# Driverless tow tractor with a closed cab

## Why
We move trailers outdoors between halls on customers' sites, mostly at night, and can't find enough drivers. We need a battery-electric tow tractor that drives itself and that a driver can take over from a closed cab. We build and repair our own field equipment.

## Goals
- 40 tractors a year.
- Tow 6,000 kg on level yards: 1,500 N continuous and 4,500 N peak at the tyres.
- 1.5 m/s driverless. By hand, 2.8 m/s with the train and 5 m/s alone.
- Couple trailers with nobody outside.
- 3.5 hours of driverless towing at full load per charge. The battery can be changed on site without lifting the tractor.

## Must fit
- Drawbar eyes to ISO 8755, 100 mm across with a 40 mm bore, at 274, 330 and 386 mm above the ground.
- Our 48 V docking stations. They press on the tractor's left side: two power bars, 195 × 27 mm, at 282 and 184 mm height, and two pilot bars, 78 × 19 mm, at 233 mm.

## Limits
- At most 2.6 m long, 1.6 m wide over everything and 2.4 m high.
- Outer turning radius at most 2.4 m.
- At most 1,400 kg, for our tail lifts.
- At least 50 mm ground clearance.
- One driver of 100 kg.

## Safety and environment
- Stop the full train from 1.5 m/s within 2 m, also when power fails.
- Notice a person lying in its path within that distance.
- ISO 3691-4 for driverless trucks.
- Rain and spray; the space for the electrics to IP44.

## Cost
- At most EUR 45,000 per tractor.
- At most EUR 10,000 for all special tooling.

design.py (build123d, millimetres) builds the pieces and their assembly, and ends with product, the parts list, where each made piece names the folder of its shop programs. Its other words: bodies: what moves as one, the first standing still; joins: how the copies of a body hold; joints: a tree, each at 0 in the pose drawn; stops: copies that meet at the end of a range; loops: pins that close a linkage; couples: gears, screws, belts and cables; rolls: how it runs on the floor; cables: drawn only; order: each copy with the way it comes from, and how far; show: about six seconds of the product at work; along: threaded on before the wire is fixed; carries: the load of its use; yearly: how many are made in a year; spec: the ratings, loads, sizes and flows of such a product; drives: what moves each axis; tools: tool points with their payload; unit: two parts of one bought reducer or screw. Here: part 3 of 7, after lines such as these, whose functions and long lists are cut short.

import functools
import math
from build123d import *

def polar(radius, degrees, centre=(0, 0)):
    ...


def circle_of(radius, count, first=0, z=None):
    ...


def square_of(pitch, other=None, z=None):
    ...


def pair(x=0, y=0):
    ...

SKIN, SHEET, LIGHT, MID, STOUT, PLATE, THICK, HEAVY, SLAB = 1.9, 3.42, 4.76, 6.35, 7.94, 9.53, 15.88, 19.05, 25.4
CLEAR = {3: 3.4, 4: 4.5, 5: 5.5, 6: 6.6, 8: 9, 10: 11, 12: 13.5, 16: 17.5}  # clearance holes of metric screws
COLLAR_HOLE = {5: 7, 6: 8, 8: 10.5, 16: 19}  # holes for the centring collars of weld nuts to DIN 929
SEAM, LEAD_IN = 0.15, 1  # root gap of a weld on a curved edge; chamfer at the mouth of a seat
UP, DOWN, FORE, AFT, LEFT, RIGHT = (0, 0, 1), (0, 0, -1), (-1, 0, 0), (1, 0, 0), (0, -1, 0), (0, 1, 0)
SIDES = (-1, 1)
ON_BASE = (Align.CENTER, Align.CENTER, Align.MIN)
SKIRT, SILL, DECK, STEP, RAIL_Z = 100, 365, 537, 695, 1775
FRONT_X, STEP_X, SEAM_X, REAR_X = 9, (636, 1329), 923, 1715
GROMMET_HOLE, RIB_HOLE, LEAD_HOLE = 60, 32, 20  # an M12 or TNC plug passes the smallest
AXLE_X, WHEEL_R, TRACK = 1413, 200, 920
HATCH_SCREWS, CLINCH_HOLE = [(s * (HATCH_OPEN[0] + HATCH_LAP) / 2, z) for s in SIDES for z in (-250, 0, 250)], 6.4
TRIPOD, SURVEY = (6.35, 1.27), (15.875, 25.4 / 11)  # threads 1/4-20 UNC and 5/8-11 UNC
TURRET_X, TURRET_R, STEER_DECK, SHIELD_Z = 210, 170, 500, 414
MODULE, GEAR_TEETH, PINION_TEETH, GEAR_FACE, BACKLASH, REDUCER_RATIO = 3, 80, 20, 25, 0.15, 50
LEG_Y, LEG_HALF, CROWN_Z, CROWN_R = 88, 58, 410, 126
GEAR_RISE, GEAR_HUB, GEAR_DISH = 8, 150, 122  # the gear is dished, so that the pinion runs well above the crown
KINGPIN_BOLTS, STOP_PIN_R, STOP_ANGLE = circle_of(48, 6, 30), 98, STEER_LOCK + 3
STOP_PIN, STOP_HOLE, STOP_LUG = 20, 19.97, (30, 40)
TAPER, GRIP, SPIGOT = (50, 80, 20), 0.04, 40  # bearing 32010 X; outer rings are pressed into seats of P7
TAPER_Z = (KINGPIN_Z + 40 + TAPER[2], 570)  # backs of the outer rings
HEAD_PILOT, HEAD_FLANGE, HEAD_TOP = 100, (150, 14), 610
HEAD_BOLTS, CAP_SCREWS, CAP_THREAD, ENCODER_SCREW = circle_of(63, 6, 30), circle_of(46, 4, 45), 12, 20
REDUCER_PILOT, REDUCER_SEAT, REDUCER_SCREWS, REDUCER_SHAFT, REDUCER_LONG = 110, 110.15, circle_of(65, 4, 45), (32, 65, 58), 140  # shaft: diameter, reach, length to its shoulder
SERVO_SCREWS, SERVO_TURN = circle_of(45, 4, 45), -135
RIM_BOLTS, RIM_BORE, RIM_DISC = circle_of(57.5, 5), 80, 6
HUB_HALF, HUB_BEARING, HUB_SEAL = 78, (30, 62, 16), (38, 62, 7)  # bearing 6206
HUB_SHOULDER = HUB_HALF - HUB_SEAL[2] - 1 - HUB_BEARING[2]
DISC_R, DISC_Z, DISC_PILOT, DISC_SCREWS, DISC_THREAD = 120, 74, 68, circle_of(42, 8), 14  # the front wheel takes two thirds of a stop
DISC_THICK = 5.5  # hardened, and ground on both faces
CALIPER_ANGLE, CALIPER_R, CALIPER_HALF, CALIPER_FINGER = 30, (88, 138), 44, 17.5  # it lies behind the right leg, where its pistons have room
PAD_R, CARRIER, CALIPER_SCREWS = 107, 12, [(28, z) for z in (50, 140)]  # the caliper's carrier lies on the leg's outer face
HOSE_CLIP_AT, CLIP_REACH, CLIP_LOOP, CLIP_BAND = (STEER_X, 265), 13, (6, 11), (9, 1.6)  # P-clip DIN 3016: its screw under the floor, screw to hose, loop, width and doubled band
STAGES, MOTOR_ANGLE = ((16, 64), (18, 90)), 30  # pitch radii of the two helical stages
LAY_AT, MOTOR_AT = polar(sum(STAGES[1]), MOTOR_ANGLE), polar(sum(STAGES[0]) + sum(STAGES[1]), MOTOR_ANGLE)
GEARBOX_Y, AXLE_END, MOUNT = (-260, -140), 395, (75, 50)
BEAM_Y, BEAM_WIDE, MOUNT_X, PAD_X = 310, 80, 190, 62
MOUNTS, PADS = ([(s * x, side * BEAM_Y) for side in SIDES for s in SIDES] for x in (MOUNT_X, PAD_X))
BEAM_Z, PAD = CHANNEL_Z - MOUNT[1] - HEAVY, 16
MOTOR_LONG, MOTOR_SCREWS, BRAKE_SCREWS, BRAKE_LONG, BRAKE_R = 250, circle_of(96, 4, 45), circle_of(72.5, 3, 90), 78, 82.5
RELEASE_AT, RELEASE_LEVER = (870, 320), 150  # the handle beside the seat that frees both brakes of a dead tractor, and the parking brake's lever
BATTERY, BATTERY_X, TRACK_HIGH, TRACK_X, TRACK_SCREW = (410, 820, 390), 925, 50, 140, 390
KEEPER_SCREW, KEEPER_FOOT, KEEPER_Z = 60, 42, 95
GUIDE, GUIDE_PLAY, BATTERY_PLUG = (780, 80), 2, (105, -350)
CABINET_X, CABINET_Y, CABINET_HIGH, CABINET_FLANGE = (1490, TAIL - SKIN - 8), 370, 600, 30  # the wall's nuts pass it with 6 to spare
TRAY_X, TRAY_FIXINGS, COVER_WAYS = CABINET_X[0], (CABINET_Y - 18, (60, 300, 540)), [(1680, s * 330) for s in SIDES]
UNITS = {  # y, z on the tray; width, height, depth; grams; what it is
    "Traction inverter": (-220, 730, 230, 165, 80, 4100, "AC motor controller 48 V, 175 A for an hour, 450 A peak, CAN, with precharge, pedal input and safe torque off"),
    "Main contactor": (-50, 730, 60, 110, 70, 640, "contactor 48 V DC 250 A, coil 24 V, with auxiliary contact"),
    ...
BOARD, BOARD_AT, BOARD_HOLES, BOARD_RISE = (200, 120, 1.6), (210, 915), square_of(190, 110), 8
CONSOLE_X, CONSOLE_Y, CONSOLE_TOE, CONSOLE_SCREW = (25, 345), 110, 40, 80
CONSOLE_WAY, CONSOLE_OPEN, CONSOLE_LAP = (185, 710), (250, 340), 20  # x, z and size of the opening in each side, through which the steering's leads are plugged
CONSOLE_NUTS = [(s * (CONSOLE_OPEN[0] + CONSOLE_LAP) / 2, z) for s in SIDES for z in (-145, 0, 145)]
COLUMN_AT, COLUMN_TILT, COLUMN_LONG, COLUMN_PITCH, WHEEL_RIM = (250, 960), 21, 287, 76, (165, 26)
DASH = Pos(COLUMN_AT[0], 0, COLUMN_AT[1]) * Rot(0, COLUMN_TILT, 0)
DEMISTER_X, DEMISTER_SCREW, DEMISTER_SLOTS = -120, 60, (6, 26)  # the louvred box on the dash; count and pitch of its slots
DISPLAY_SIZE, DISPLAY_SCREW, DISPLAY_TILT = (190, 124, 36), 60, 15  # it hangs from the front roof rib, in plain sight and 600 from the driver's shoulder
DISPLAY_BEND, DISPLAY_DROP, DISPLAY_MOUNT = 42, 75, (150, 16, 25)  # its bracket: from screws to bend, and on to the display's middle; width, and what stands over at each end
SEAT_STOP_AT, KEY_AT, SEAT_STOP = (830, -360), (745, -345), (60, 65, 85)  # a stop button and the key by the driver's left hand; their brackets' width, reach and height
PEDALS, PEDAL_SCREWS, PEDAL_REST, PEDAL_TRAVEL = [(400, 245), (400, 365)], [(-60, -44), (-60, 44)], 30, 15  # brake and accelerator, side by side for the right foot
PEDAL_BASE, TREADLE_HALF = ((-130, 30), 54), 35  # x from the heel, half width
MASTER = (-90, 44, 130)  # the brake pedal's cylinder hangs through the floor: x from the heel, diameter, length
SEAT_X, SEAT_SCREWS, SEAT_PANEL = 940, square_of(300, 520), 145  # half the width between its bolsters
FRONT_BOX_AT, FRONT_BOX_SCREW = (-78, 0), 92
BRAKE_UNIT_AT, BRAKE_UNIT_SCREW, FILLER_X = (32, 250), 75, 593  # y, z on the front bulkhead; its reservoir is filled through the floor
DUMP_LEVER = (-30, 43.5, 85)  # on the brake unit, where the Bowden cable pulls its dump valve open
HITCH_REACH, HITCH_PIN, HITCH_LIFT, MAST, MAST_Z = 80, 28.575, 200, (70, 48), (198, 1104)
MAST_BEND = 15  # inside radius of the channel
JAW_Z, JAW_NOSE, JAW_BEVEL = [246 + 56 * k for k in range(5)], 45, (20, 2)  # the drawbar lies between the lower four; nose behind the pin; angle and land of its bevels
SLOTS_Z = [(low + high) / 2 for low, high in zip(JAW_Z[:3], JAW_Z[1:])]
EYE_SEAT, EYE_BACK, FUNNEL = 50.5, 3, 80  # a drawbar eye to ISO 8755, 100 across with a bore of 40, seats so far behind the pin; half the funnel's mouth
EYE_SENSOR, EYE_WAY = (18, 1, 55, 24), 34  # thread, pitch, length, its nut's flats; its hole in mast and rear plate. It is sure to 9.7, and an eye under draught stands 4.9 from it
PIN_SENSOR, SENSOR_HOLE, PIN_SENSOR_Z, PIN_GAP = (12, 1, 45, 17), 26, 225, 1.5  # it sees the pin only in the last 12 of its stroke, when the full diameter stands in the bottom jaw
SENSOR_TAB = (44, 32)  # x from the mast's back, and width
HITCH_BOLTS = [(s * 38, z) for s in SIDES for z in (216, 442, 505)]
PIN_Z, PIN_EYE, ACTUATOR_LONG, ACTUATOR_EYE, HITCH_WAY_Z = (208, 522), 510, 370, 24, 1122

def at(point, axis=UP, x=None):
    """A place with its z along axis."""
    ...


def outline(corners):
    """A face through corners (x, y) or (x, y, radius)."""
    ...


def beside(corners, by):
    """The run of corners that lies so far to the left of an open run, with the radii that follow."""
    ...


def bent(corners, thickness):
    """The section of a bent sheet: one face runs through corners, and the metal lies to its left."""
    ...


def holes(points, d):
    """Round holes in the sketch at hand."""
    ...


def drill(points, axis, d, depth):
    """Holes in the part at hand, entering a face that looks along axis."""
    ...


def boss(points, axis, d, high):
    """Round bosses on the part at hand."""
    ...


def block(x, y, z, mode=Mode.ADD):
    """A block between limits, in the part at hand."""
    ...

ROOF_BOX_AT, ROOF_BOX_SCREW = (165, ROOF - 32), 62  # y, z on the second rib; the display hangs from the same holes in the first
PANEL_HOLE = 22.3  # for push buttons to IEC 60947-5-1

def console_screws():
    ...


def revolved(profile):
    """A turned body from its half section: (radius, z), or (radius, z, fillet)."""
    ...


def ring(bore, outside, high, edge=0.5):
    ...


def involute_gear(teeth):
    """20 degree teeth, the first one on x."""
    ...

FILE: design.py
GEAR_BORE, GEAR_TOP = SPIGOT + 0.06, GEAR_RISE + GEAR_FACE
GEAR_BORES = [[(GEAR_BORE / 2 + LEAD_IN, 0), (GEAR_BORE / 2, LEAD_IN)], [(GEAR_DISH / 2, GEAR_TOP), (GEAR_DISH / 2, GEAR_FACE), (GEAR_BORE / 2 + LEAD_IN, GEAR_FACE), (GEAR_BORE / 2, GEAR_FACE - LEAD_IN)]]


def make_steering_gear():  # the teeth that mesh are induction hardened
    with BuildPart() as gear:
        with BuildSketch(Plane.XY.offset(GEAR_RISE)):
            add(involute_gear(GEAR_TEETH))
        extrude(amount=GEAR_FACE)
        Cylinder(GEAR_HUB / 2, GEAR_RISE, align=ON_BASE)
        add(revolved([(0, GEAR_TOP), *GEAR_BORES[1], *GEAR_BORES[0][::-1], (0, 0)]), mode=Mode.SUBTRACT)
        drill([(*p, GEAR_FACE) for p in KINGPIN_BOLTS], UP, CLEAR[10], GEAR_FACE)
        drill([(STOP_PIN_R, 0, GEAR_TOP)], UP, STOP_HOLE, GEAR_FACE)
    return gear.part


PINION_FACE, PINION_HUB, KEY = GEAR_FACE + 5, (48, REDUCER_SHAFT[2] + 1), (10, 3.3, 45)  # hub: diameter and length overall; key: width, depth in the hub, length
PINION_BORE = [(REDUCER_SHAFT[0] / 2 + 0.5, PINION_HUB[1]), (REDUCER_SHAFT[0] / 2, PINION_HUB[1] - 0.5), (REDUCER_SHAFT[0] / 2, 0)]


def make_steering_pinion():  # its teeth are induction hardened; an end plate draws it against the shaft's shoulder
    with BuildPart() as pinion:
        with BuildSketch():
            add(involute_gear(PINION_TEETH))
        extrude(amount=PINION_FACE)
        Cylinder(PINION_HUB[0] / 2, PINION_HUB[1], align=ON_BASE)
        add(revolved([(0, PINION_HUB[1]), *PINION_BORE, (0, 0)]), mode=Mode.SUBTRACT)
        block((0, REDUCER_SHAFT[0] / 2 + KEY[1]), (-KEY[0] / 2, KEY[0] / 2), (0, PINION_HUB[1]), Mode.SUBTRACT)
    return pinion.part


def thick_washer(bore, outside, thickness):
    with BuildPart() as washer:
        with BuildSketch():
            Circle(outside / 2)
            holes([(0, 0)], bore)
        extrude(amount=thickness)
    return washer.part


def make_end_plate():
    return thick_washer(CLEAR[12], 42, MID)


# spigot, flange, land of the seal, two bearing seats (h6: the cones slide on), thread M45 x 1.5; both shoulders are filleted
KINGPIN_LOW = [(0, -38), (SPIGOT / 2 - 1, -38), (SPIGOT / 2, -37), (SPIGOT / 2, 0), (59, 0), (60, 1), (60, 13)]
KINGPIN_HIGH = [(0, 152), (21, 152), (22.5, 150.5), (22.5, 131), (24, 131), (24.995, 130), (24.995, 116), (24.5, 114), (24.5, 64), (24.995, 61), (24.995, 40, 1), (29, 40), (30, 38), (30, 14, 3), (59, 14), (60, 13)]
KINGPIN_THREAD, KINGPIN_RELIEF, KINGPIN_NUT, MAGNET_THREAD = 45, (21.3, 131, 134.15), (65, 13), 12


def make_kingpin():
    with BuildPart() as pin:
        add(revolved(KINGPIN_LOW + KINGPIN_HIGH[-2::-1]))
        with Locations((0, 0, KINGPIN_RELIEF[1])):
            add(ring(2 * KINGPIN_RELIEF[0], KINGPIN_THREAD + 2, KINGPIN_RELIEF[2] - KINGPIN_RELIEF[1], 0.01), mode=Mode.SUBTRACT)
        drill([(*p, 14) for p in KINGPIN_BOLTS], UP, CLEAR[10], 14)
        drill([(0, 0, KINGPIN_HIGH[0][1])], UP, 8, MAGNET_THREAD)
    return pin.part


# drawn from the face that lies on the steering deck
HEAD_LOW = [(HEAD_PILOT / 2 - 1.1, -18), (HEAD_PILOT / 2 - 0.1, -17), (HEAD_PILOT / 2 - 0.1, 0), (HEAD_FLANGE[0] / 2 - 1, 0), (HEAD_FLANGE[0] / 2, 1), (HEAD_FLANGE[0] / 2, HEAD_FLANGE[1] - 1)]
HEAD_HIGH = [(51, HEAD_TOP - STEER_DECK), (52, HEAD_TOP - STEER_DECK - 1), (52, HEAD_FLANGE[1]), (HEAD_FLANGE[0] / 2 - 1, HEAD_FLANGE[1]), HEAD_LOW[-1]]
HEAD_BORES = [[(TAPER[1] / 2 + 1, end), ((TAPER[1] - GRIP) / 2, end + way), ((TAPER[1] - GRIP) / 2, z - STEER_DECK), (36, z - STEER_DECK)] for end, way, z in zip((HEAD_LOW[0][1], HEAD_HIGH[0][1]), (1, -1), TAPER_Z)]


def make_head_tube():
    with BuildPart() as head:
        add(revolved(HEAD_LOW + HEAD_HIGH[-2::-1] + HEAD_BORES[1] + HEAD_BORES[0][::-1]))
        drill([(*p, HEAD_FLANGE[1]) for p in HEAD_BOLTS], UP, CLEAR[10], HEAD_FLANGE[1])
        drill([(*p, HEAD_HIGH[0][1]) for p in CAP_SCREWS], UP, 5, CAP_THREAD)
    return head.part


CAP = [(39.2, -3), (39.93, -2.2), (39.93, 0), (52, 0), (52, 7), (51, 8)]
CAP_BORE = 20


def make_head_cap():
    with BuildPart() as cap:
        add(revolved([(CAP_BORE / 2, -3), *CAP, (CAP_BORE / 2, 8)]))
        drill([(*p, 8) for p in CAP_SCREWS], UP, CLEAR[5], 8)
        drill([(s * ENCODER_SCREW, 0, 8) for s in SIDES], UP, 4, 11)
    return cap.part


def make_magnet():  # its aluminium screw keeps it clear of the steel kingpin
    with BuildPart() as magnet:
        with BuildSketch():
            RegularPolygon(6.5, 6, major_radius=False)
        extrude(amount=6)
        boss([(0, 0, 0)], DOWN, 8, 10)
    return magnet.part


def make_steering_encoder():
    with BuildPart() as encoder:
        Cylinder(25, 3, align=ON_BASE)
        Cylinder(15, 24, align=ON_BASE)
        boss([(0, 0, 0)], DOWN, CAP_BORE - 0.2, 4)
        drill([(s * ENCODER_SCREW, 0, 3) for s in SIDES], UP, CLEAR[4], 3)
    return encoder.part


def make_taper_cup():
    return revolved([(34, 0), (39, 0), (40, 1), (40, 15.5), (38, 15.5)])


def make_taper_cone():  # with its rollers and cage as one ring
    return revolved([(25, 0), (29, 0), (29, 2), (34.44, 2), (37.79, 15), (32, 17), (32, TAPER[2]), (26.2, TAPER[2]), (25, TAPER[2] - 1.2)])


def lip_seal(shaft, outside, wide=8):
    """A rotary seal; its lip is drawn into the shaft."""
    r, big = shaft / 2, outside / 2
    return revolved([(r, 1), (r, 0), (big, 0), (big, wide), (big - 2, wide), (big - 2, 1.5), (r + 3, 1.5), (r + 3, wide - 1.5), (r + 0.5, wide - 1.5), (r - 0.4, wide - 2.5), (r + 1, 3)])


def make_kingpin_seal():
    return lip_seal(60, TAPER[1])


def make_kingpin_nut():
    with BuildPart() as nut:
        add(ring(KINGPIN_THREAD, *KINGPIN_NUT, 1))
        with PolarLocations(KINGPIN_NUT[0] / 2, 4):
            Box(5, 6, 2 * KINGPIN_NUT[1], mode=Mode.SUBTRACT)
    return nut.part


def make_reducer_case():  # output face on z = 0
    with BuildPart() as case:
        with BuildSketch():
            RectangleRounded(115, 115, 8)
        extrude(amount=12)
        Cylinder(57, REDUCER_LONG - 22, align=ON_BASE)
        with BuildSketch(Plane.XY.offset(REDUCER_LONG - 22)):
            RectangleRounded(80, 80, 6, rotation=SERVO_TURN)
        extrude(amount=22)
        boss([(0, 0, 0)], DOWN, REDUCER_PILOT - 0.03, 5)
        drill([(0, 0, REDUCER_LONG)], UP, 70, 40)
        drill([(0, 0, REDUCER_LONG - 34)], UP, 92, REDUCER_LONG - 74)
        drill([(0, 0, 40)], UP, 45.1, 50)
        drill([(*p, 12) for p in REDUCER_SCREWS], UP, CLEAR[8], 12)
        drill(circle_of(45, 4, z=REDUCER_LONG), UP, 5, 14)
    return case.part


def make_reducer_output():
    d, reach, long = REDUCER_SHAFT
    with BuildPart() as output:
        add(revolved([(0, -reach), (d / 2 - 0.5, -reach), (d / 2, 0.5 - reach), (d / 2, long - reach), (22.5, long - reach), (22.5, 40.2), (44, 40.2), (44, 102.2), (0, 102.2)]))  # with its planet carrier
        block((11, d / 2 + KEY[1] - 0.3), (-KEY[0] / 2, KEY[0] / 2), (5 - reach, 5 + KEY[2] - reach))
        drill([(0, 0, -reach)], DOWN, 12, 28)
    return output.part


def make_reducer_input():
    with BuildPart() as sun:
        boss([(0, 0, 102.7)], UP, 36, REDUCER_LONG - 108)
        drill([(0, 0, REDUCER_LONG)], UP, 19, 33)
        block((-1, 1), (0, 20), (REDUCER_LONG - 22, REDUCER_LONG), Mode.SUBTRACT)  # slit of the clamp hub
    return sun.part


def make_servo_stator():  # flange on z = 0
    with BuildPart() as stator:
        with BuildSketch():
            RectangleRounded(80, 80, 6)
        extrude(amount=140)
        with BuildSketch(Plane.XY.offset(8)):
            with Locations(*square_of(80)):
                RectangleRounded(28, 28, 5)
        extrude(amount=140, mode=Mode.SUBTRACT)
        boss([(0, 0, 0)], DOWN, 69.95, 3)
        drill([(0, 0, 110)], UP, 45, 92)
        drill([(0, 0, 122)], UP, 19.1, 130)
        drill([(*p, 8) for p in SERVO_SCREWS], UP, CLEAR[5], 8)
        for z in (95, 125):
            block((-12, 12), (40, 52), (z - 9, z + 9))  # power and encoder sockets
    return stator.part


def make_servo_rotor():
    return revolved([(0, -32), (9.5, -32), (9.5, 20), (22, 20), (22, 108), (9.5, 108), (9.5, 120), (0, 120)])


# ================================================================ wheels: z along the axle
def make_tyre():
    with BuildPart() as tyre:
        with BuildSketch(Plane.XZ):
            add(outline([(102, -38), (122, -40), (150, -55, 40), (WHEEL_R, -50, 26), (WHEEL_R, 50, 26), (150, 55, 40), (122, 40), (102, 38)]))
            with Locations(*[(WHEEL_R, z) for z in (-16, 16)]):
                Rectangle(12, 6, mode=Mode.SUBTRACT)
        revolve(axis=Axis.Z)
    return tyre.part


def make_rim():
    half = [(RIM_BORE / 2, RIM_DISC / 2), (92, RIM_DISC / 2), (98, 9), (98, 42), (121, 44.5), (121, 39.9), (102, 38)]
    with BuildPart() as rim:
        add(revolved(half + [(r, -z) for r, z in half[::-1]]))
        drill([(*p, RIM_DISC / 2) for p in RIM_BOLTS], UP, CLEAR[12], RIM_DISC)
    return rim.part


HUB_FLANGE = (72.5, RIM_DISC / 2 + 16)
HUB_LOW = [(37.5, -HUB_HALF), (38.5, 1 - HUB_HALF), (38.5, -10), (RIM_BORE / 2 - 0.1, -7), (RIM_BORE / 2 - 0.1, RIM_DISC / 2), (HUB_FLANGE[0] - 1, RIM_DISC / 2), (HUB_FLANGE[0], RIM_DISC / 2 + 1), (HUB_FLANGE[0], HUB_FLANGE[1] - 1)]
HUB_HIGH = [(DISC_PILOT / 2 - 0.5, HUB_HALF), (DISC_PILOT / 2 - 0.05, HUB_HALF - 0.5), (DISC_PILOT / 2 - 0.05, DISC_Z), (49, DISC_Z), (50, DISC_Z - 1), (50, HUB_FLANGE[1]), (HUB_FLANGE[0] - 1, HUB_FLANGE[1]), HUB_LOW[-1]]
HUB_SEAT, HUB_WAIST = HUB_BEARING[1] - 0.025, 40  # N7, for outer rings that turn; the waist keeps the inner spacer on the axis
HUB_BORES = [[(HUB_BEARING[1] / 2 + 0.6, s * HUB_HALF), (HUB_SEAT / 2, s * (HUB_HALF - 0.6)), (HUB_SEAT / 2, s * HUB_SHOULDER), (25, s * HUB_SHOULDER), (25, s * (HUB_SHOULDER - 2)), (HUB_WAIST / 2, s * (HUB_SHOULDER - 7))] for s in SIDES]


def make_front_hub():
    with BuildPart() as hub:
        add(revolved(HUB_LOW + HUB_HIGH[-2::-1] + HUB_BORES[1] + HUB_BORES[0][::-1]))
        drill([(*p, HUB_FLANGE[1]) for p in RIM_BOLTS], UP, 12, 16)
        drill([(*p, DISC_Z) for p in DISC_SCREWS], UP, 8, DISC_THREAD)
    return hub.part


def make_hub_seal():  # it also holds the outer spacer while the wheel goes into the fork
    return lip_seal(*HUB_SEAL)


def make_hub_bearing_outer():
    return ring(46.1, HUB_BEARING[1], HUB_BEARING[2], 1)


def make_hub_bearing_inner():
    return ring(HUB_BEARING[0], 46, HUB_BEARING[2], 1)


SPACER, SPACER_EDGE, SPACER_LONG = (30.2, HUB_SEAL[0]), (0.5, 1), {"inner": 2 * HUB_SHOULDER, "outer": LEG_Y - HUB_SHOULDER - HUB_BEARING[2]}  # edge: chamfers inside and outside


def spacer(long):
    (r, big), (small, lead) = (d / 2 for d in SPACER), SPACER_EDGE
    return revolved([(r, small), (r + small, 0), (big - lead, 0), (big, 2 * lead), (big, long - 2 * lead), (big - lead, long), (r + small, long), (r, long - small)])


def make_inner_spacer():
    return spacer(SPACER_LONG["inner"])


def make_outer_spacer():
    return spacer(SPACER_LONG["outer"])


def make_axle_collar():  # it carries the nut's load over the leg's hole
    return thick_washer(20.5, 50, PLATE)


FORK_HALF = LEG_Y + THICK
AXLE_TIP, AXLE_STEP = FORK_HALF + 37, FORK_HALF - 1.5
FRONT_AXLE = [(0, AXLE_TIP), (8.5, AXLE_TIP), (10, AXLE_TIP - 1.5), (10, AXLE_STEP), (13.5, AXLE_STEP), (14.993, AXLE_STEP - 2), (14.993, -FORK_HALF), (19.5, -FORK_HALF), (20, -FORK_HALF - 0.5), (20, -FORK_HALF - 10)]

AXLE_RELIEF, AXLE_FLATS = (8.2, AXLE_STEP, AXLE_STEP + 5), (32, 7)


def make_front_axle():
    with BuildPart() as axle:
        add(revolved(FRONT_AXLE + [(0, FRONT_AXLE[-1][1])]))
        with Locations((0, 0, AXLE_RELIEF[1])):
            add(ring(2 * AXLE_RELIEF[0], 22, AXLE_RELIEF[2] - AXLE_RELIEF[1], 0.01), mode=Mode.SUBTRACT)
        for s in SIDES:
            block((s * AXLE_FLATS[0] / 2, s * 25), (-25, 25), (FRONT_AXLE[-1][1], FRONT_AXLE[-1][1] + AXLE_FLATS[1]), Mode.SUBTRACT)  # spanner flats
    return axle.part


def make_brake_disc():
    with BuildPart() as disc:
        with BuildSketch():
            Circle(DISC_R)
            holes([(0, 0)], DISC_PILOT + 0.2)
            holes(DISC_SCREWS, CLEAR[8])
            holes(circle_of(DISC_R - 13, 16), 8)
            holes(circle_of(72, 8, 22.5), 24)
        extrude(amount=DISC_THICK)
    return disc.part


def make_caliper():  # about the axle, as it sits
    (mouth, back), ((x, low), (_, high)), face = CALIPER_R, CALIPER_SCREWS, FORK_HALF + CARRIER
    with BuildPart() as caliper:
        with BuildSketch(Plane.XZ.offset(-face)):
            with Locations(Rot(0, 0, CALIPER_ANGLE)):
                add(outline([(mouth, -CALIPER_HALF, 10), (back, -CALIPER_HALF, 24), (back, CALIPER_HALF, 24), (mouth, CALIPER_HALF, 10)]))
        extrude(amount=face - DISC_Z + CALIPER_FINGER)
        with BuildSketch(Plane.XZ.offset(-face)):  # carrier
            add(outline([(x - CARRIER, low - CARRIER, 10), (PAD_R, low - CARRIER), polar(DISC_R, CALIPER_ANGLE + 15), (x + CARRIER, high + CARRIER, 10), (x - CARRIER, high + CARRIER, 10)]))
            holes(CALIPER_SCREWS, CLEAR[10])
        extrude(amount=CARRIER)
        with BuildSketch(Plane.YZ.rotated((0, 90 - CALIPER_ANGLE, 0))):  # the gap between the pads
            near, far = DISC_Z - 0.3, DISC_Z + DISC_THICK + 0.3
            Polygon((near - 2, mouth), (far + 2, mouth), (far, mouth + 4), (far, DISC_R + 2), (near, DISC_R + 2), (near, mouth + 4), align=None)
        extrude(amount=CALIPER_HALF, both=True, mode=Mode.SUBTRACT)
    return caliper.part


def make_hose_clip():  # about its screw, on the face that carries it
    (bore, loop), (wide, thick) = CLIP_LOOP, CLIP_BAND
    with BuildPart() as clip:
        block((-wide / 2, CLIP_REACH), (-wide / 2, wide / 2), (0, thick))
        boss([(CLIP_REACH, -wide / 2, loop / 2)], RIGHT, loop, wide)
        drill([(CLIP_REACH, wide / 2, loop / 2)], RIGHT, bore, wide)
        drill([(0, 0, thick)], UP, CLEAR[4], thick)
    return clip.part


# ================================================================ drive axle, about the axle's middle
def gearbox_outline(wall):
    with BuildSketch() as shape:
        Circle(108 - wall)
        with Locations(MOTOR_AT):
            Circle(108 - wall)
        with Locations(Location((MOTOR_AT[0] / 2, MOTOR_AT[1] / 2), MOTOR_ANGLE)):
            Rectangle(math.hypot(*MOTOR_AT), 2 * (108 - wall))
    return shape.sketch


def motor_place():
    return at((MOTOR_AT[0], GEARBOX_Y[1], MOTOR_AT[1]), RIGHT, AFT)


def make_axle_housing():
    (low, high), seat = GEARBOX_Y, BEAM_Z - WHEEL_R
    with BuildPart() as housing:
        extrude(Plane.XZ.offset(-high) * gearbox_outline(0), amount=high - low, dir=LEFT)
        boss([(0, -AXLE_END, 0)], RIGHT, 76, 2 * AXLE_END)
        for side in SIDES:
            boss([(0, side * AXLE_END, 0)], (0, -side, 0), 100, 40)
            y = side * BEAM_Y
            block((-82, 82), (y - BEAM_WIDE / 2, y + BEAM_WIDE / 2), (seat - PAD, seat))
            block((-44, 44), (y - 30, y + 30), (0, seat))
        boss([(0, high, 0)], RIGHT, 130, 50)  # wet disc brake
        boss([(MOTOR_AT[0], (low + high) / 2, MOTOR_AT[1] + 100)], UP, 18, 26)  # breather
        extrude(Plane.XZ.offset(16 - high) * gearbox_outline(10), amount=high - low - 28, dir=LEFT, mode=Mode.SUBTRACT)
        drill([(0, AXLE_END, 0)], RIGHT, 56, 2 * AXLE_END)
        for side in SIDES:
            drill([(0, side * AXLE_END, 0)], (0, side, 0), 80, 28)
        drill([(LAY_AT[0], high - 4, LAY_AT[1])], RIGHT, 25.1, high - low - 7)
        drill([(MOTOR_AT[0], high, MOTOR_AT[1])], RIGHT, 34.1, high - low - 3)
        drill([(MOTOR_AT[0], high, MOTOR_AT[1])], RIGHT, 110, 4)
        drill([(motor_place() * Pos(*p)).position for p in MOTOR_SCREWS], RIGHT, 8, 15)
        drill([(x, y, seat) for x, y in PADS], UP, CLEAR[12], PAD)
    return housing.part


FIRST_STAGE_Y, LAST_STAGE_Y, SIDE_GEARS_Y = (GEARBOX_Y[0] + 77, GEARBOX_Y[0] + 101), (GEARBOX_Y[0] + 15, GEARBOX_Y[0] + 45), GEARBOX_Y[0] + 55


def make_input_pinion():  # gears of the bought axle are drawn as their pitch cylinders, along y
    r, (low, high), (start, end) = STAGES[0][0] - 0.3, GEARBOX_Y, FIRST_STAGE_Y
    with BuildPart() as pinion:
        add(revolved([(0, low + 4), (17, low + 4), (17, low + 11), (12, low + 11), (12, start - 4), (r, start - 2), (r, end + 2), (17, end + 2), (17, high - 5), (0, high - 5)]))
        drill([(0, 0, high)], UP, 22, 32)
        block((0, 13.8), (-3, 3), (high - 32, high), Mode.SUBTRACT)  # keyway
    return pinion.part


def make_layshaft():
    wheel, pinion = STAGES[0][1] - 0.3, STAGES[1][0] - 0.3
    return revolved([(0, GEARBOX_Y[0] + 4), (12.5, GEARBOX_Y[0] + 4), (12.5, LAST_STAGE_Y[0] - 1), (pinion, LAST_STAGE_Y[0] - 1), (pinion, FIRST_STAGE_Y[0]), (wheel, FIRST_STAGE_Y[0]), (wheel, FIRST_STAGE_Y[1]), (12.5, FIRST_STAGE_Y[1]), (12.5, GEARBOX_Y[1] - 5), (0, GEARBOX_Y[1] - 5)])


def make_differential():
    wheel, (start, end), y = STAGES[1][1] - 0.3, LAST_STAGE_Y, SIDE_GEARS_Y
    return revolved([(20, start - 32), (27.95, start - 32), (27.95, start), (wheel, start), (wheel, end), (58, end), (58, y + 10), (42, y + 20), (42, y + 40), (27.95, y + 46), (27.95, y + 80), (20.05, y + 80), (20.05, y), (20, y)])


def half_shaft(root):
    face = TRACK / 2 - RIM_DISC / 2
    with BuildPart() as shaft:
        add(revolved([(0, root), (20, root), (20, AXLE_END - 10), (25, AXLE_END - 10), (25, face - 30), (40, face - 16), (72.5, face - 16), (72.5, face), (RIM_BORE / 2 - 0.1, face), (RIM_BORE / 2 - 0.1, face + 10), (RIM_BORE / 2 - 2, face + 12), (0, face + 12)]))
        drill([(*p, face) for p in RIM_BOLTS], UP, 12, 16)
    return shaft.part


def make_left_half_shaft():
    return half_shaft(2 - SIDE_GEARS_Y)


def make_right_half_shaft():
    return half_shaft(2 + SIDE_GEARS_Y)


def make_axle_bearing():  # 6208
    return ring(40.04, 80, 18, 1)


def make_axle_seal():
    return lip_seal(50, 80)


def make_axle_mount():
    with BuildPart() as mount:
        add(revolved([(0, 0), (MOUNT[0] / 2, 0), (MOUNT[0] / 2, 3), (MOUNT[0] / 2 - 3, MOUNT[1] / 2), (MOUNT[0] / 2, MOUNT[1] - 3), (MOUNT[0] / 2, MOUNT[1]), (6, MOUNT[1]), (6, MOUNT[1] + 37), (0, MOUNT[1] + 37)]))
        drill([(0, 0, 0)], DOWN, 12, 12)
    return mount.part


def make_motor_stator():  # flange on z = 0
    with BuildPart() as stator:
        add(revolved([(26, -3.5), (54.97, -3.5), (54.97, 0), (106, 0), (106, 12), (82, 12), (82, MOTOR_LONG), (14, MOTOR_LONG), (14, MOTOR_LONG - 5), (26, MOTOR_LONG - 5), (26, MOTOR_LONG - 20), (70, MOTOR_LONG - 20), (70, 200), (45.5, 200), (45.5, 50), (70, 50), (70, 20), (26, 20)]))
        with BuildSketch(Plane.XY.offset(40)):
            with PolarLocations(84, 24, start_angle=7.5):
                Rectangle(8, 3)
        extrude(amount=180)
        block((-45, 45), (-112, -78), (120, 200))  # terminal box
        drill([(*p, 12) for p in MOTOR_SCREWS], UP, CLEAR[8], 12)
        drill([(*p, MOTOR_LONG) for p in BRAKE_SCREWS], UP, 8, 16)
    return stator.part


def make_motor_rotor():
    with BuildPart() as rotor:
        add(revolved([(0, -30), (11, -30), (11, 0), (12.5, 0), (12.5, 20), (16, 20), (16, 45), (45, 45), (45, 205), (16, 205), (16, MOTOR_LONG - 20), (12.5, MOTOR_LONG - 20),
                      (12.5, MOTOR_LONG + 34), (6, MOTOR_LONG + 34), (6, MOTOR_LONG + BRAKE_LONG + 20), (0, MOTOR_LONG + BRAKE_LONG + 20)]))
        block((0, 13.5), (-3, 3), (-29, -6))  # key of the pinion
        block((0, 15.5), (-4, 4), (MOTOR_LONG + 10, MOTOR_LONG + 33))  # key of the brake
    return rotor.part


def make_motor_bearing():  # 6205
    return ring(25.04, 52, 15, 1)


def make_parking_brake():
    with BuildPart() as brake:
        add(revolved([(30, 0), (BRAKE_R, 0), (BRAKE_R, BRAKE_LONG - 2), (BRAKE_R - 2, BRAKE_LONG), (22, BRAKE_LONG), (22, 19.4), (64, 19.4), (64, 9), (30, 9)]))  # flange, sealing ring and magnet round the disc
        boss([(0, 5 - BRAKE_R, 40)], LEFT, 12, RELEASE_LEVER - BRAKE_R + 13)  # release lever
        drill([(*p, BRAKE_LONG) for p in BRAKE_SCREWS], UP, 8.4, BRAKE_LONG)
        drill([(s * 32, 0, BRAKE_LONG) for s in SIDES], UP, 4, 10)
    return brake.part


def make_brake_rotor():
    with BuildPart() as rotor:
        add(revolved([(12.5, 9.2), (62.5, 9.2), (62.5, 19.2), (21, 19.2), (21, 34), (12.5, 34)]))
        block((0, 15.8), (-4, 4), (0, 34), Mode.SUBTRACT)  # keyway
    return rotor.part


def make_release_handle():  # pulled and turned, it stays out, lifts the parking brake and dumps the accumulator; its switch bars driving
    with BuildPart() as handle:
        with BuildSketch():
            RegularPolygon(12, 6, major_radius=False)
        extrude(amount=10)
        add(revolved([(0, -24), (8, -24), (8, 0), (10, 0), (10, 40), (5, 40), (5, 70), (0, 70)]))
        boss([(0, -35, 72)], RIGHT, 18, 70)
    return handle.part


def make_motor_encoder():
    with BuildPart() as encoder:
        Cylinder(38, 3, align=ON_BASE)
        Cylinder(26, 26, align=ON_BASE)
        drill([(0, 0, 0)], DOWN, 12.1, 22)
        drill([(s * 32, 0, 3) for s in SIDES], UP, CLEAR[4], 3)
    return encoder.part


def make_brake_unit():  # z points away from the bulkhead
    with BuildPart() as unit:
        block((-90, 90), (-35, 35), (0, 6))
        block((-58, 58), (-45, 35), (6, 70))
        boss([(-25, 0, 70)], UP, 62, 70)  # motor
        boss([(32, -15, 70)], UP, 48, 75)  # accumulator
        block((5, 58), (35, 80), (15, 70))  # reservoir
        boss([(BRAKE_UNIT_AT[0], 80, STEP_X[0] - FILLER_X)], RIGHT, 36, 12)
        x, y, z = DUMP_LEVER
        boss([(x, 35, 40)], RIGHT, 24, y - 31)  # dump valve
        block((x - 4, x + 4), (y - 4, y + 4), (40, z + 6))  # its lever
        drill([(s * BRAKE_UNIT_SCREW, 0, 6) for s in SIDES], UP, CLEAR[8], 6)
    return unit.part


# ================================================================ battery and electrics
def make_battery():
    long, wide, high = BATTERY
    with BuildPart() as battery:
        Box(*BATTERY, align=ON_BASE)
        fillet(battery.edges().filter_by(Axis.Z), 8)
        block((12 - long / 2, long / 2 - 12), (12 - wide / 2, wide / 2 - 12), (high - 4, high), Mode.SUBTRACT)
        block((BATTERY_PLUG[0] - 45, BATTERY_PLUG[0] + 45), (BATTERY_PLUG[1] - 35, BATTERY_PLUG[1] + 35), (high - 4, high + 20))  # plug of 350 A, within reach of the door
        for side in SIDES:
            drill([(s * KEEPER_SCREW, side * wide / 2, KEEPER_Z - TRACK_HIGH) for s in SIDES], (0, side, 0), 8, 16)
            block((-70, 70), (side * (wide / 2 - 25), side * wide / 2), (high - 90, high - 55), Mode.SUBTRACT)  # grip
    return battery.part


def make_roller_track():
    with BuildPart() as track:
        block((-30, 30), (-TRACK_SCREW - 15, TRACK_SCREW + 15), (0, TRACK_HIGH - 6))
        block((-27, 27), (-TRACK_SCREW - 15, TRACK_SCREW + 15), (3, TRACK_HIGH), Mode.SUBTRACT)
        for y in range(-340, 341, 136):
            boss([(-25, y, TRACK_HIGH - 20)], AFT, 40, 50)
            boss([(-29, y, TRACK_HIGH - 20)], AFT, 10, 58)
        drill([(0, s * TRACK_SCREW, 3) for s in SIDES], UP, CLEAR[8], 3)
    return track.part


def make_battery_keeper():  # its back lies on y = 0
    with BuildPart() as keeper:
        with BuildSketch(Plane.YZ):
            add(bent([(0, KEEPER_Z + 18), (0, 0, 2 * MID + 1), (KEEPER_FOOT + 15, 0)], MID))
        extrude(amount=KEEPER_SCREW + 20, both=True)
        drill([(s * KEEPER_SCREW, KEEPER_FOOT, MID) for s in SIDES], UP, CLEAR[8], MID)
        drill([(s * KEEPER_SCREW, MID, KEEPER_Z) for s in SIDES], RIGHT, CLEAR[8], MID)
    return keeper.part


def make_cabinet_side():  # the right one is drawn. Tray, sides and cover duct the fan's air over the units to the outlet
    front, back = CABINET_X
    with BuildPart() as side:
        with BuildSketch():
            add(bent([(back, CABINET_Y), (front, CABINET_Y, 2 * SHEET), (front, CABINET_Y - CABINET_FLANGE)], SHEET))
        extrude(amount=CABINET_HIGH)
        drill([(front, TRAY_FIXINGS[0], z) for z in TRAY_FIXINGS[1]], FORE, COLLAR_HOLE[6], SHEET)
        with BuildSketch(Plane.XZ.offset(-CABINET_Y)):
            with Locations(((front + back) / 2, CABINET_HIGH / 2)):
                SlotOverall(130, 44)  # cable way
        extrude(amount=SHEET, mode=Mode.SUBTRACT)
    return side.part


def make_cabinet_cover():
    front, back = CABINET_X
    with BuildPart() as cover:
        with BuildSketch():
            add(outline([(front, -CABINET_Y, 2 * SHEET), (back, -CABINET_Y), (back, CABINET_Y), (front, CABINET_Y, 2 * SHEET)]))
            holes(COVER_WAYS, RIB_HOLE)
        extrude(amount=SHEET)
    return cover.part


def unit_screws(name):
    """Screws of a unit, about its middle."""
    wide, high = UNITS[name][2:4]
    return square_of(wide - 16, high - 16) if wide > 200 else [(0, s * (high / 2 - 8)) for s in SIDES]


def make_tray():
    with BuildPart() as tray:
        with BuildSketch():
            with Locations((0, DECK + CABINET_HIGH / 2)):
                RectangleRounded(2 * CABINET_Y - 10, CABINET_HIGH - 4, 6)
            holes([(s * TRAY_FIXINGS[0], DECK + z) for s in SIDES for z in TRAY_FIXINGS[1]], CLEAR[6])
            for name, unit in UNITS.items():
                with Locations(unit[:2]):
                    holes(unit_screws(name), 5)
            with Locations(BOARD_AT):
                holes(BOARD_HOLES, 3)
        extrude(amount=MID)
    return tray.part


def make_unit(name):
    """A bought unit on its base plate; its keyed sockets face down."""
    wide, high, deep = UNITS[name][2:5]
    with BuildPart() as unit:
        Box(wide, high, 4, align=ON_BASE)
        Box(wide - 2, high - 34, deep, align=ON_BASE)
        chamfer(unit.edges().group_by(Axis.Z)[-1], 3)
        if wide > 100:
            with Locations((0, 0, deep)):
                with GridLocations(12, 0, int(wide / 12) - 3, 1):
                    Box(6, high - 50, 12, mode=Mode.SUBTRACT)  # ribs
        block((4 - wide / 2, wide / 2 - 4), (17 - high / 2, 22 - high / 2), (12, deep - 8), Mode.SUBTRACT)
        drill([(*p, 4) for p in unit_screws(name)], UP, CLEAR[5], 4)
    return unit.part


def make_stop_board():
    with BuildPart() as board:
        with BuildSketch():
            RectangleRounded(*BOARD[:2], 3)
            holes(BOARD_HOLES, 3.2)
        extrude(amount=BOARD[2])
    return board.part


def make_board_spacer():
    return ring(3.2, 6, BOARD_RISE, 0.2)


def junction_box(wide, high, deep, reach):
    with BuildPart() as box:
        Box(2 * reach + 16, 24, 4, align=ON_BASE)
        with BuildSketch():
            RectangleRounded(wide, high, 6)
        extrude(amount=deep)
        drill([(s * reach, 0, 4) for s in SIDES], UP, CLEAR[5], 4)
    return box.part


def make_front_box():
    return junction_box(160, 64, 60, FRONT_BOX_SCREW)


def make_roof_box():
    return junction_box(104, 50, 110, ROOF_BOX_SCREW)


# ================================================================ driver's place
def dash_z(x):
    return COLUMN_AT[1] - (x - COLUMN_AT[0]) * math.tan(math.radians(COLUMN_TILT))


def make_console_back():
    front, back = CONSOLE_X
    with BuildPart() as sheet:
        with BuildSketch(Plane.XZ):
            add(bent([(back + CONSOLE_TOE, STEER_DECK + SHEET), (back, STEER_DECK + SHEET, 4), (back, dash_z(back), 4 + SHEET), (front, dash_z(front))], SHEET))
        extrude(amount=CONSOLE_Y, both=True)
        drill([(x, y, STEER_DECK + SHEET) for x, y in console_screws()[2:]], UP, CLEAR[8], SHEET)
        with Locations(DASH):
            drill(square_of(COLUMN_PITCH, z=0), UP, COLLAR_HOLE[6], SHEET)
            drill([(DEMISTER_X, s * DEMISTER_SCREW, 0) for s in SIDES], UP, CLEAR[5], SHEET)
            drill([(0, 0, 0), (DEMISTER_X, 0, 0)], UP, LEAD_HOLE, SHEET)
    return sheet.part


def make_console_front():
    front = CONSOLE_X[0]
    with BuildPart() as sheet:
        with BuildSketch(Plane.XZ):
            add(bent([(front, dash_z(front) - SHEET - 2), (front, STEER_DECK + SHEET, 4), (front - CONSOLE_TOE, STEER_DECK + SHEET)], SHEET))
        extrude(amount=CONSOLE_Y, both=True)
        drill([(x, y, STEER_DECK + SHEET) for x, y in console_screws()[:2]], UP, CLEAR[8], SHEET)
        with BuildSketch(Plane.YZ.offset(front)):
            with Locations((0, STEER_DECK + 60)):
                SlotOverall(190, 44)  # cable way
        extrude(amount=SHEET, mode=Mode.SUBTRACT)
    return sheet.part


def make_console_side():
    front, back = CONSOLE_X
    with BuildPart() as side:
        with BuildSketch():
            add(outline([(front, STEER_DECK + 1), (back, STEER_DECK + 1), (back, dash_z(back), 4 + SHEET), (front, dash_z(front))]))
            with Locations(CONSOLE_WAY):
                RectangleRounded(*CONSOLE_OPEN, 20, mode=Mode.SUBTRACT)
                holes(CONSOLE_NUTS, CLINCH_HOLE)
        extrude(amount=SKIN)
    return side.part


def make_console_cover():
    with BuildPart() as cover:
        with BuildSketch():
            RectangleRounded(CONSOLE_OPEN[0] + 2 * CONSOLE_LAP, CONSOLE_OPEN[1] + 2 * CONSOLE_LAP, CONSOLE_LAP)
            holes(CONSOLE_NUTS, CLEAR[5])
        extrude(amount=SKIN)
    return cover.part


def make_column():
    with BuildPart() as column:
        with BuildSketch():
            RectangleRounded(COLUMN_PITCH + 20, COLUMN_PITCH + 20, 10)
            holes(square_of(COLUMN_PITCH), CLEAR[6])
        extrude(amount=6)
        add(revolved([(0, 0), (42, 0), (42, 70), (30, 85), (30, COLUMN_LONG - 80), (10.05, COLUMN_LONG - 80), (10.05, 40), (0, 40)]))
    return column.part


def make_steering_wheel():
    radius, grip = WHEEL_RIM
    with BuildPart() as wheel:
        with BuildSketch(Plane.XZ):
            with Locations((radius - grip / 2, COLUMN_LONG)):
                RectangleRounded(grip, grip + 4, 11)
        revolve(axis=Axis.Z)
        add(revolved([(0, 40.2), (10, 40.2), (10, COLUMN_LONG - 79.5), (30, COLUMN_LONG - 79.5), (42, COLUMN_LONG - 30), (36, COLUMN_LONG - 20), (0, COLUMN_LONG - 20)]))
        for angle in (60, 180, 300):
            with BuildSketch(Plane.XZ.rotated((0, 0, angle))):
                Polygon((20, COLUMN_LONG - 56), (radius - 18, COLUMN_LONG - 8), (radius - 18, COLUMN_LONG + 6), (20, COLUMN_LONG - 34), align=None)
            extrude(amount=13, both=True)
    return wheel.part


def make_demister():
    count, pitch = DEMISTER_SLOTS
    with BuildPart() as demister:
        with BuildSketch(Plane.XZ):
            add(outline([(-62, 0), (62, 0), (62, 62, 6), (-56, 72, 6)]))
        extrude(amount=95, both=True)
        with BuildSketch(Plane.XY.offset(58)):
            with Locations((2, 0)):
                with GridLocations(0, pitch, 1, count):
                    RectangleRounded(92, pitch - 10, 3)
        extrude(amount=20, mode=Mode.SUBTRACT)
        drill([(0, s * DEMISTER_SCREW, 0) for s in SIDES], DOWN, 5, 10)
    return demister.part


def make_display():  # z points at the driver
    wide, high, deep = DISPLAY_SIZE
    with BuildPart() as display:
        with BuildSketch():
            RectangleRounded(wide, high, 10)
        extrude(amount=deep)
        fillet(display.edges().group_by(Axis.Z)[-1], 4)
        block((-78, 78), (-46, 46), (deep - 2, deep), Mode.SUBTRACT)  # screen
        drill([(*p, 0) for p in pair(DISPLAY_SCREW)], DOWN, 5, 10)
    return display.part


DISPLAY_SEAT = Pos(0, -DISPLAY_BEND, SHEET) * Rot(DISPLAY_TILT, 0, 0) * Pos(0, -DISPLAY_DROP)  # on its bracket


def make_display_bracket():  # about its screws on the rib; z points aft
    wide, head, tail = DISPLAY_MOUNT
    end = (DISPLAY_SEAT * Pos(0, -tail)).position
    with BuildPart() as bracket:
        with BuildSketch(Plane.YZ):
            add(bent([(head, SHEET), (-DISPLAY_BEND, SHEET, 4 + SHEET), (end.Y, end.Z)], SHEET))
        extrude(amount=wide / 2, both=True)
        drill([(*p, SHEET) for p in pair(ROOF_BOX_SCREW)], UP, CLEAR[5], SHEET)
        with Locations(DISPLAY_SEAT):
            drill([(*p, 0) for p in pair(DISPLAY_SCREW)], UP, CLEAR[5], SHEET)
            drill([(0, 0, 0)], UP, LEAD_HOLE, SHEET)
    return bracket.part


def make_key_switch():
    with BuildPart() as switch:
        add(revolved([(0, -12), (11, -12), (11, 0), (14.7, 0), (14.7, 12), (10, 20), (0, 20)]))
        block((-1, 1), (-11, 11), (20, 44))
    return switch.part


def make_stop_bracket():  # about the button; a second one carries the key
    wide, reach, high = SEAT_STOP
    with BuildPart() as bracket:
        with BuildSketch(Plane.XZ):
            add(bent([(reach / 2, 0), (-reach / 2, 0, 2 * SHEET), (-reach / 2, -high)], SHEET))
        extrude(amount=wide / 2, both=True)
        drill([(0, 0, 0)], UP, PANEL_HOLE, SHEET)
    return bracket.part


def make_pedal_base():  # about the foot of the heel pivot
    with BuildPart() as base:
        block(PEDAL_BASE[0], (-PEDAL_BASE[1], PEDAL_BASE[1]), (0, 5))
        for side in SIDES:
            block((-14, 14), (side * 20.2, side * 32), (5, 36))
        boss([(0, -32, 24)], RIGHT, 8, 64)
        block((-120, -60), (-25, 25), (5, 46.2))  # sensor and return spring
        drill([(*p, 5) for p in PEDAL_SCREWS], UP, CLEAR[6], 5)
    return base.part


def make_treadle():
    with BuildPart() as treadle:
        boss([(0, -20, 24)], RIGHT, 26, 40)
        with Locations(Pos(0, 0, 24) * Rot(0, PEDAL_REST, 0)):
            block((-40, 0), (-20, 20), (2, 12))
            block((-210, -32), (-TREADLE_HALF, TREADLE_HALF), (6, 14))
            for x in range(-195, -40, 25):
                block((x, x + 8), (6 - TREADLE_HALF, TREADLE_HALF - 6), (14, 17))
        drill([(0, 20, 24)], RIGHT, 8.1, 40)
    return treadle.part


def make_brake_pedal_base():
    x, d, long = MASTER
    with BuildPart() as base:
        add(make_pedal_base())
        boss([(x, 0, 0)], DOWN, d, long)  # tandem master cylinder
    return base.part


def make_brake_treadle():
    return make_treadle()


def make_seat():
    with BuildPart() as seat:
        with BuildSketch(Plane.XZ):
            add(outline([(-215, 25, 15), (250, 25, 15), (292, 385, 35), (205, 400, 35), (155, 95, 30), (-225, 120, 40)]))
        extrude(amount=230, both=True)
        fillet(seat.faces().filter_by(Axis.Y).edges(), 14)
        with BuildSketch(Plane.XZ):
            with Locations(*[(159 + 8.2 * k, 140 + 50 * k) for k in range(5)]):
                Circle(7)  # seams across the backrest
            with Locations(*[(100 - 90 * k, 100 + 6 * k) for k in range(4)]):
                Circle(5)  # and across the cushion
        extrude(amount=SEAT_PANEL, both=True, mode=Mode.SUBTRACT)
        for side in SIDES:
            with BuildSketch(Plane.XZ.offset(side * SEAT_PANEL)):
                add(bent(beside([(-185, 117.4), (155, 95, 30), (197, 351)], -4), 10))  # seams along the bolsters
            extrude(amount=3, both=True, mode=Mode.SUBTRACT)
        block((-180, 180), (-200, 200), (4, 25))  # slide rails and pan
        block((40, 115), (-268, -215), (40, 110))  # the lap belt's reel
        block((60, 105), (215, 250), (60, 150))  # its buckle
        for x in {x for x, _ in SEAT_SCREWS}:
            block((x - 18, x + 18), (-275, 275), (0, 4))
        drill([(*p, 4) for p in SEAT_SCREWS], UP, CLEAR[8], 4)
    return seat.part


# ================================================================ hitch
def make_hitch_mast():
    half, deep = MAST
    with BuildPart() as mast:
        with BuildSketch(Plane.XY.offset(MAST_Z[0])):
            add(bent([(deep, half), (0, half, MAST_BEND + MID), (0, -half, MAST_BEND + MID), (deep, -half)], MID))
        extrude(amount=MAST_Z[1] - MAST_Z[0])
        drill([(MID, y, z) for y, z in HITCH_BOLTS], AFT, CLEAR[12], MID)
        drill([(MID, 0, z) for z in SLOTS_Z], AFT, EYE_WAY, MID)
        drill([(MID, 0, PIN_SENSOR_Z)], AFT, SENSOR_HOLE, MID)
    return mast.part


JAW_HALF, JAW_ROOT, JAW_TIP = MAST[0] - MID - SEAM, MAST_BEND + 1, HITCH_REACH + JAW_NOSE
SEAT_BOTTOM = HITCH_REACH + EYE_BACK - EYE_SEAT


def jaw_blank():
    with BuildPart() as jaw:
        with BuildSketch():
            add(outline([(MID, -JAW_HALF, JAW_ROOT), (JAW_TIP, -JAW_HALF, 20), (JAW_TIP, JAW_HALF, 20), (MID, JAW_HALF, JAW_ROOT)]))
            holes([(HITCH_REACH, 0)], HITCH_PIN + 1.4)
        extrude(amount=THICK / 2, both=True)
    return jaw.part


def make_hitch_jaw():  # its bevelled nose leads the eye into the slot above or below
    angle, land = JAW_BEVEL
    run = (THICK - land) / 2 / math.tan(math.radians(angle))
    with BuildPart() as jaw:
        add(jaw_blank())
        with BuildSketch(Plane.XZ):
            for s in SIDES:
                add(outline([(JAW_TIP, s * land / 2), (JAW_TIP, s * THICK / 2), (JAW_TIP - run, s * THICK / 2)]))
        extrude(amount=JAW_HALF, both=True, mode=Mode.SUBTRACT)
    return jaw.part


def backstop_blank():
    apex = SEAT_BOTTOM - EYE_SEAT * (math.sqrt(2) - 1)
    half = [(MID, JAW_HALF, JAW_ROOT), (MAST[1] + 2, JAW_HALF), (apex + FUNNEL - 10, FUNNEL + 10, 4), (apex + FUNNEL, FUNNEL, 4)]
    with BuildPart() as stop:
        with BuildSketch():
            add(outline([*half, (apex, 0, EYE_SEAT), *[(c[0], -c[1], *c[2:]) for c in half[::-1]]]))
        extrude(amount=SLAB / 2, both=True)
    return stop.part


def make_hitch_backstop():  # a V of 90 degrees in each slot, which leads the eye to its seat under the pin
    with BuildPart() as stop:
        add(backstop_blank())
        drill([(MID, 0, 0)], FORE, EYE_SENSOR[0], SEAT_BOTTOM)
    return stop.part


EYE_REACH, PIN_REACH = SEAT_BOTTOM - MID - 1, HITCH_REACH - HITCH_PIN / 2 - PIN_GAP - SENSOR_TAB[0]  # from each sensor's nut to its face


def inductive_sensor(size, reach):
    """A threaded barrel with its lock nut, about the face on which that bears."""
    d, _, long, flats = size
    with BuildPart() as sensor:
        with BuildSketch():
            RegularPolygon(flats / 2, 6, major_radius=False)
        extrude(amount=4)
        boss([(0, 0, -reach)], UP, d, long)
    return sensor.part


def make_eye_sensor():  # it ends 1 short of the seat
    return inductive_sensor(EYE_SENSOR, EYE_REACH)


def make_pin_sensor():
    return inductive_sensor(PIN_SENSOR, PIN_REACH)


def make_sensor_tab():  # it hangs under the bottom jaw; about the pin's sensor
    half, top = SENSOR_TAB[1] / 2, JAW_Z[0] - THICK / 2 - PIN_SENSOR_Z
    with BuildPart() as tab:
        with BuildSketch():
            add(outline([(-half, -half, 10), (half, -half, 10), (half, top), (-half, top)]))
            holes([(0, 0)], PIN_SENSOR[0])
        extrude(amount=MID)
    return tab.part


def make_hitch_ear():
    with BuildPart() as ear:
        with BuildSketch():
            add(outline([(MID, -16), (HITCH_REACH + 16, -16, 15), (HITCH_REACH + 16, 16, 15), (MID, 24)]))
            holes([(HITCH_REACH, 0)], CLEAR[10])
        extrude(amount=MID)
    return ear.part


PIN_NOSE, PIN_TONGUE = (6, 12), (12, 24.2)  # tip radius and length of the lead-in; thickness and length of the tongue
PIN_HOLE, EYE_HOLE = 11.2, 10.2  # the tongue floats on the release pin; holes of the actuator
PIN_LONG = PIN_Z[1] - PIN_Z[0]


def make_hitch_pin():  # with the release pin drawn, the actuator swings aside and it lifts by hand
    with BuildPart() as pin:
        add(revolved([(0, 0), (PIN_NOSE[0], 0), (HITCH_PIN / 2, PIN_NOSE[1]), (HITCH_PIN / 2, PIN_LONG - 1), (HITCH_PIN / 2 - 1, PIN_LONG), (0, PIN_LONG)]))
        for s in SIDES:
            block((-HITCH_PIN, HITCH_PIN), (s * PIN_TONGUE[0] / 2, s * HITCH_PIN), (PIN_LONG - PIN_TONGUE[1], PIN_LONG), Mode.SUBTRACT)
        drill([(0, HITCH_PIN / 2, PIN_EYE - PIN_Z[0])], RIGHT, PIN_HOLE, HITCH_PIN)
    return pin.part


def make_release_pin():  # about its shoulder; its locking balls are drawn as a bead
    return revolved([(0, -34), (4, -34), (5, -33), (5, -29.5), (5.5, -28), (5, -26.3), (5, 0), (8, 0), (8, 14), (15, 20), (15, 28), (4, 28), (4, 32), (0, 32)])


def make_actuator():  # about its rear eye; the rod points down
    with BuildPart() as actuator:
        with BuildSketch(Plane.XY.offset(-70)):
            with Locations((0, 25)):
                SlotCenterToCenter(50, 56, rotation=90)
        extrude(amount=50)
        block((-13, 13), (-ACTUATOR_EYE / 2, ACTUATOR_EYE / 2), (-20, 0))
        boss([(0, -ACTUATOR_EYE / 2, 0)], RIGHT, 26, ACTUATOR_EYE)
        boss([(0, 0, -70)], DOWN, 40, ACTUATOR_LONG - 105)
        boss([(0, 50, -70)], DOWN, 54, 120)
        drill([(0, ACTUATOR_EYE / 2, 0)], RIGHT, EYE_HOLE, ACTUATOR_EYE)
        drill([(0, 0, -68)], UP, 26.3, ACTUATOR_LONG)
    return actuator.part


def make_actuator_rod():  # about the hole in its fork
    slot = PIN_TONGUE[0] / 2 + 0.25
    with BuildPart() as rod:
        boss([(0, 0, -12)], UP, 26, ACTUATOR_LONG - 56)
        block((-13, 13), (-slot, slot), (-12, 12.4), Mode.SUBTRACT)
        drill([(0, 13, 0)], RIGHT, EYE_HOLE, 26)
    return rod.part


# ================================================================ standard parts
CAP_HEADS = {3: (5.5, 2.5), 4: (7, 3), 5: (8.5, 4), 6: (10, 5), 8: (13, 6), 10: (16, 8), 12: (18, 10), 16: (24, 14)}  # head, key
BUTTON_HEADS = {4: (7.6, 2.2, 2.5), 5: (9.5, 2.75, 3), 6: (10.5, 3.3, 4), 8: (14, 4.4, 5)}  # head, height, key
NUTS = {6: (10, 5.2, 7), 10: (16, 8.4, 11.4), 12: (18, 10.8, 14.4), 20: (30, 18, 24)}  # flats, hexagon, overall
WELD_NUT_SIZES, WELD_COLLAR = {5: (10, 4), 6: (11, 5), 8: (14, 6.5), 16: (24, 13)}, 0.7  # DIN 929: flats, height; height of the collar
WASHERS = {5: (5.3, 10, 1), 6: (6.4, 12, 1.6)}
WIDE_WASHERS = {"Foot washer": (10.5, 28, 4), "Keeper washer": (6.4, 17, 3)}  # DIN 6340
INCH_SCREWS = {"Roof lidar screw": (TRIPOD, 12.7, 9.5, 6.35, 4.76), "Corner lidar screw": (TRIPOD, 9.5, 9.5, 3.2, 3.18), "Antenna screw": (SURVEY, 19.05, 23.8, 8, 7.94)}  # thread, length, head, its height, key
STANDARDS = {"Cap screw": "ISO4762", "Button screw": "ISO7380", "Wheel bolt": "ISO4017", "Hex screw": "ISO4017", "Tapping screw": "TAPPING", "Lock nut": "ISO7040", "Clinch nut": "CLINCH", "Washer": "ISO7089",
             "Stop pin": "ISO2338", "Dowel pin": "ISO2338"}


def make_weld_nut(d):
    with BuildPart() as nut:
        with BuildSketch():
            RegularPolygon(WELD_NUT_SIZES[d][0] / 2, 6, major_radius=False)
        extrude(amount=WELD_NUT_SIZES[d][1])
        boss([(0, 0, 0)], DOWN, COLLAR_HOLE[d] - 0.2, WELD_COLLAR)
        drill([(0, 0, WELD_NUT_SIZES[d][1])], UP, d, WELD_NUT_SIZES[d][1] + WELD_COLLAR)
    return nut.part

def make_inch_screw(name):
    (d, _), length, head, top, key = INCH_SCREWS[name]
    with BuildPart() as part:
        boss([(0, 0, 0)], DOWN, d, length)
        Cylinder(head / 2, top, align=ON_BASE)
        with BuildSketch(Plane.XY.offset(top)):
            RegularPolygon(key / 2, 6, major_radius=False)
        extrude(amount=-0.6 * top, mode=Mode.SUBTRACT)
    return part.part
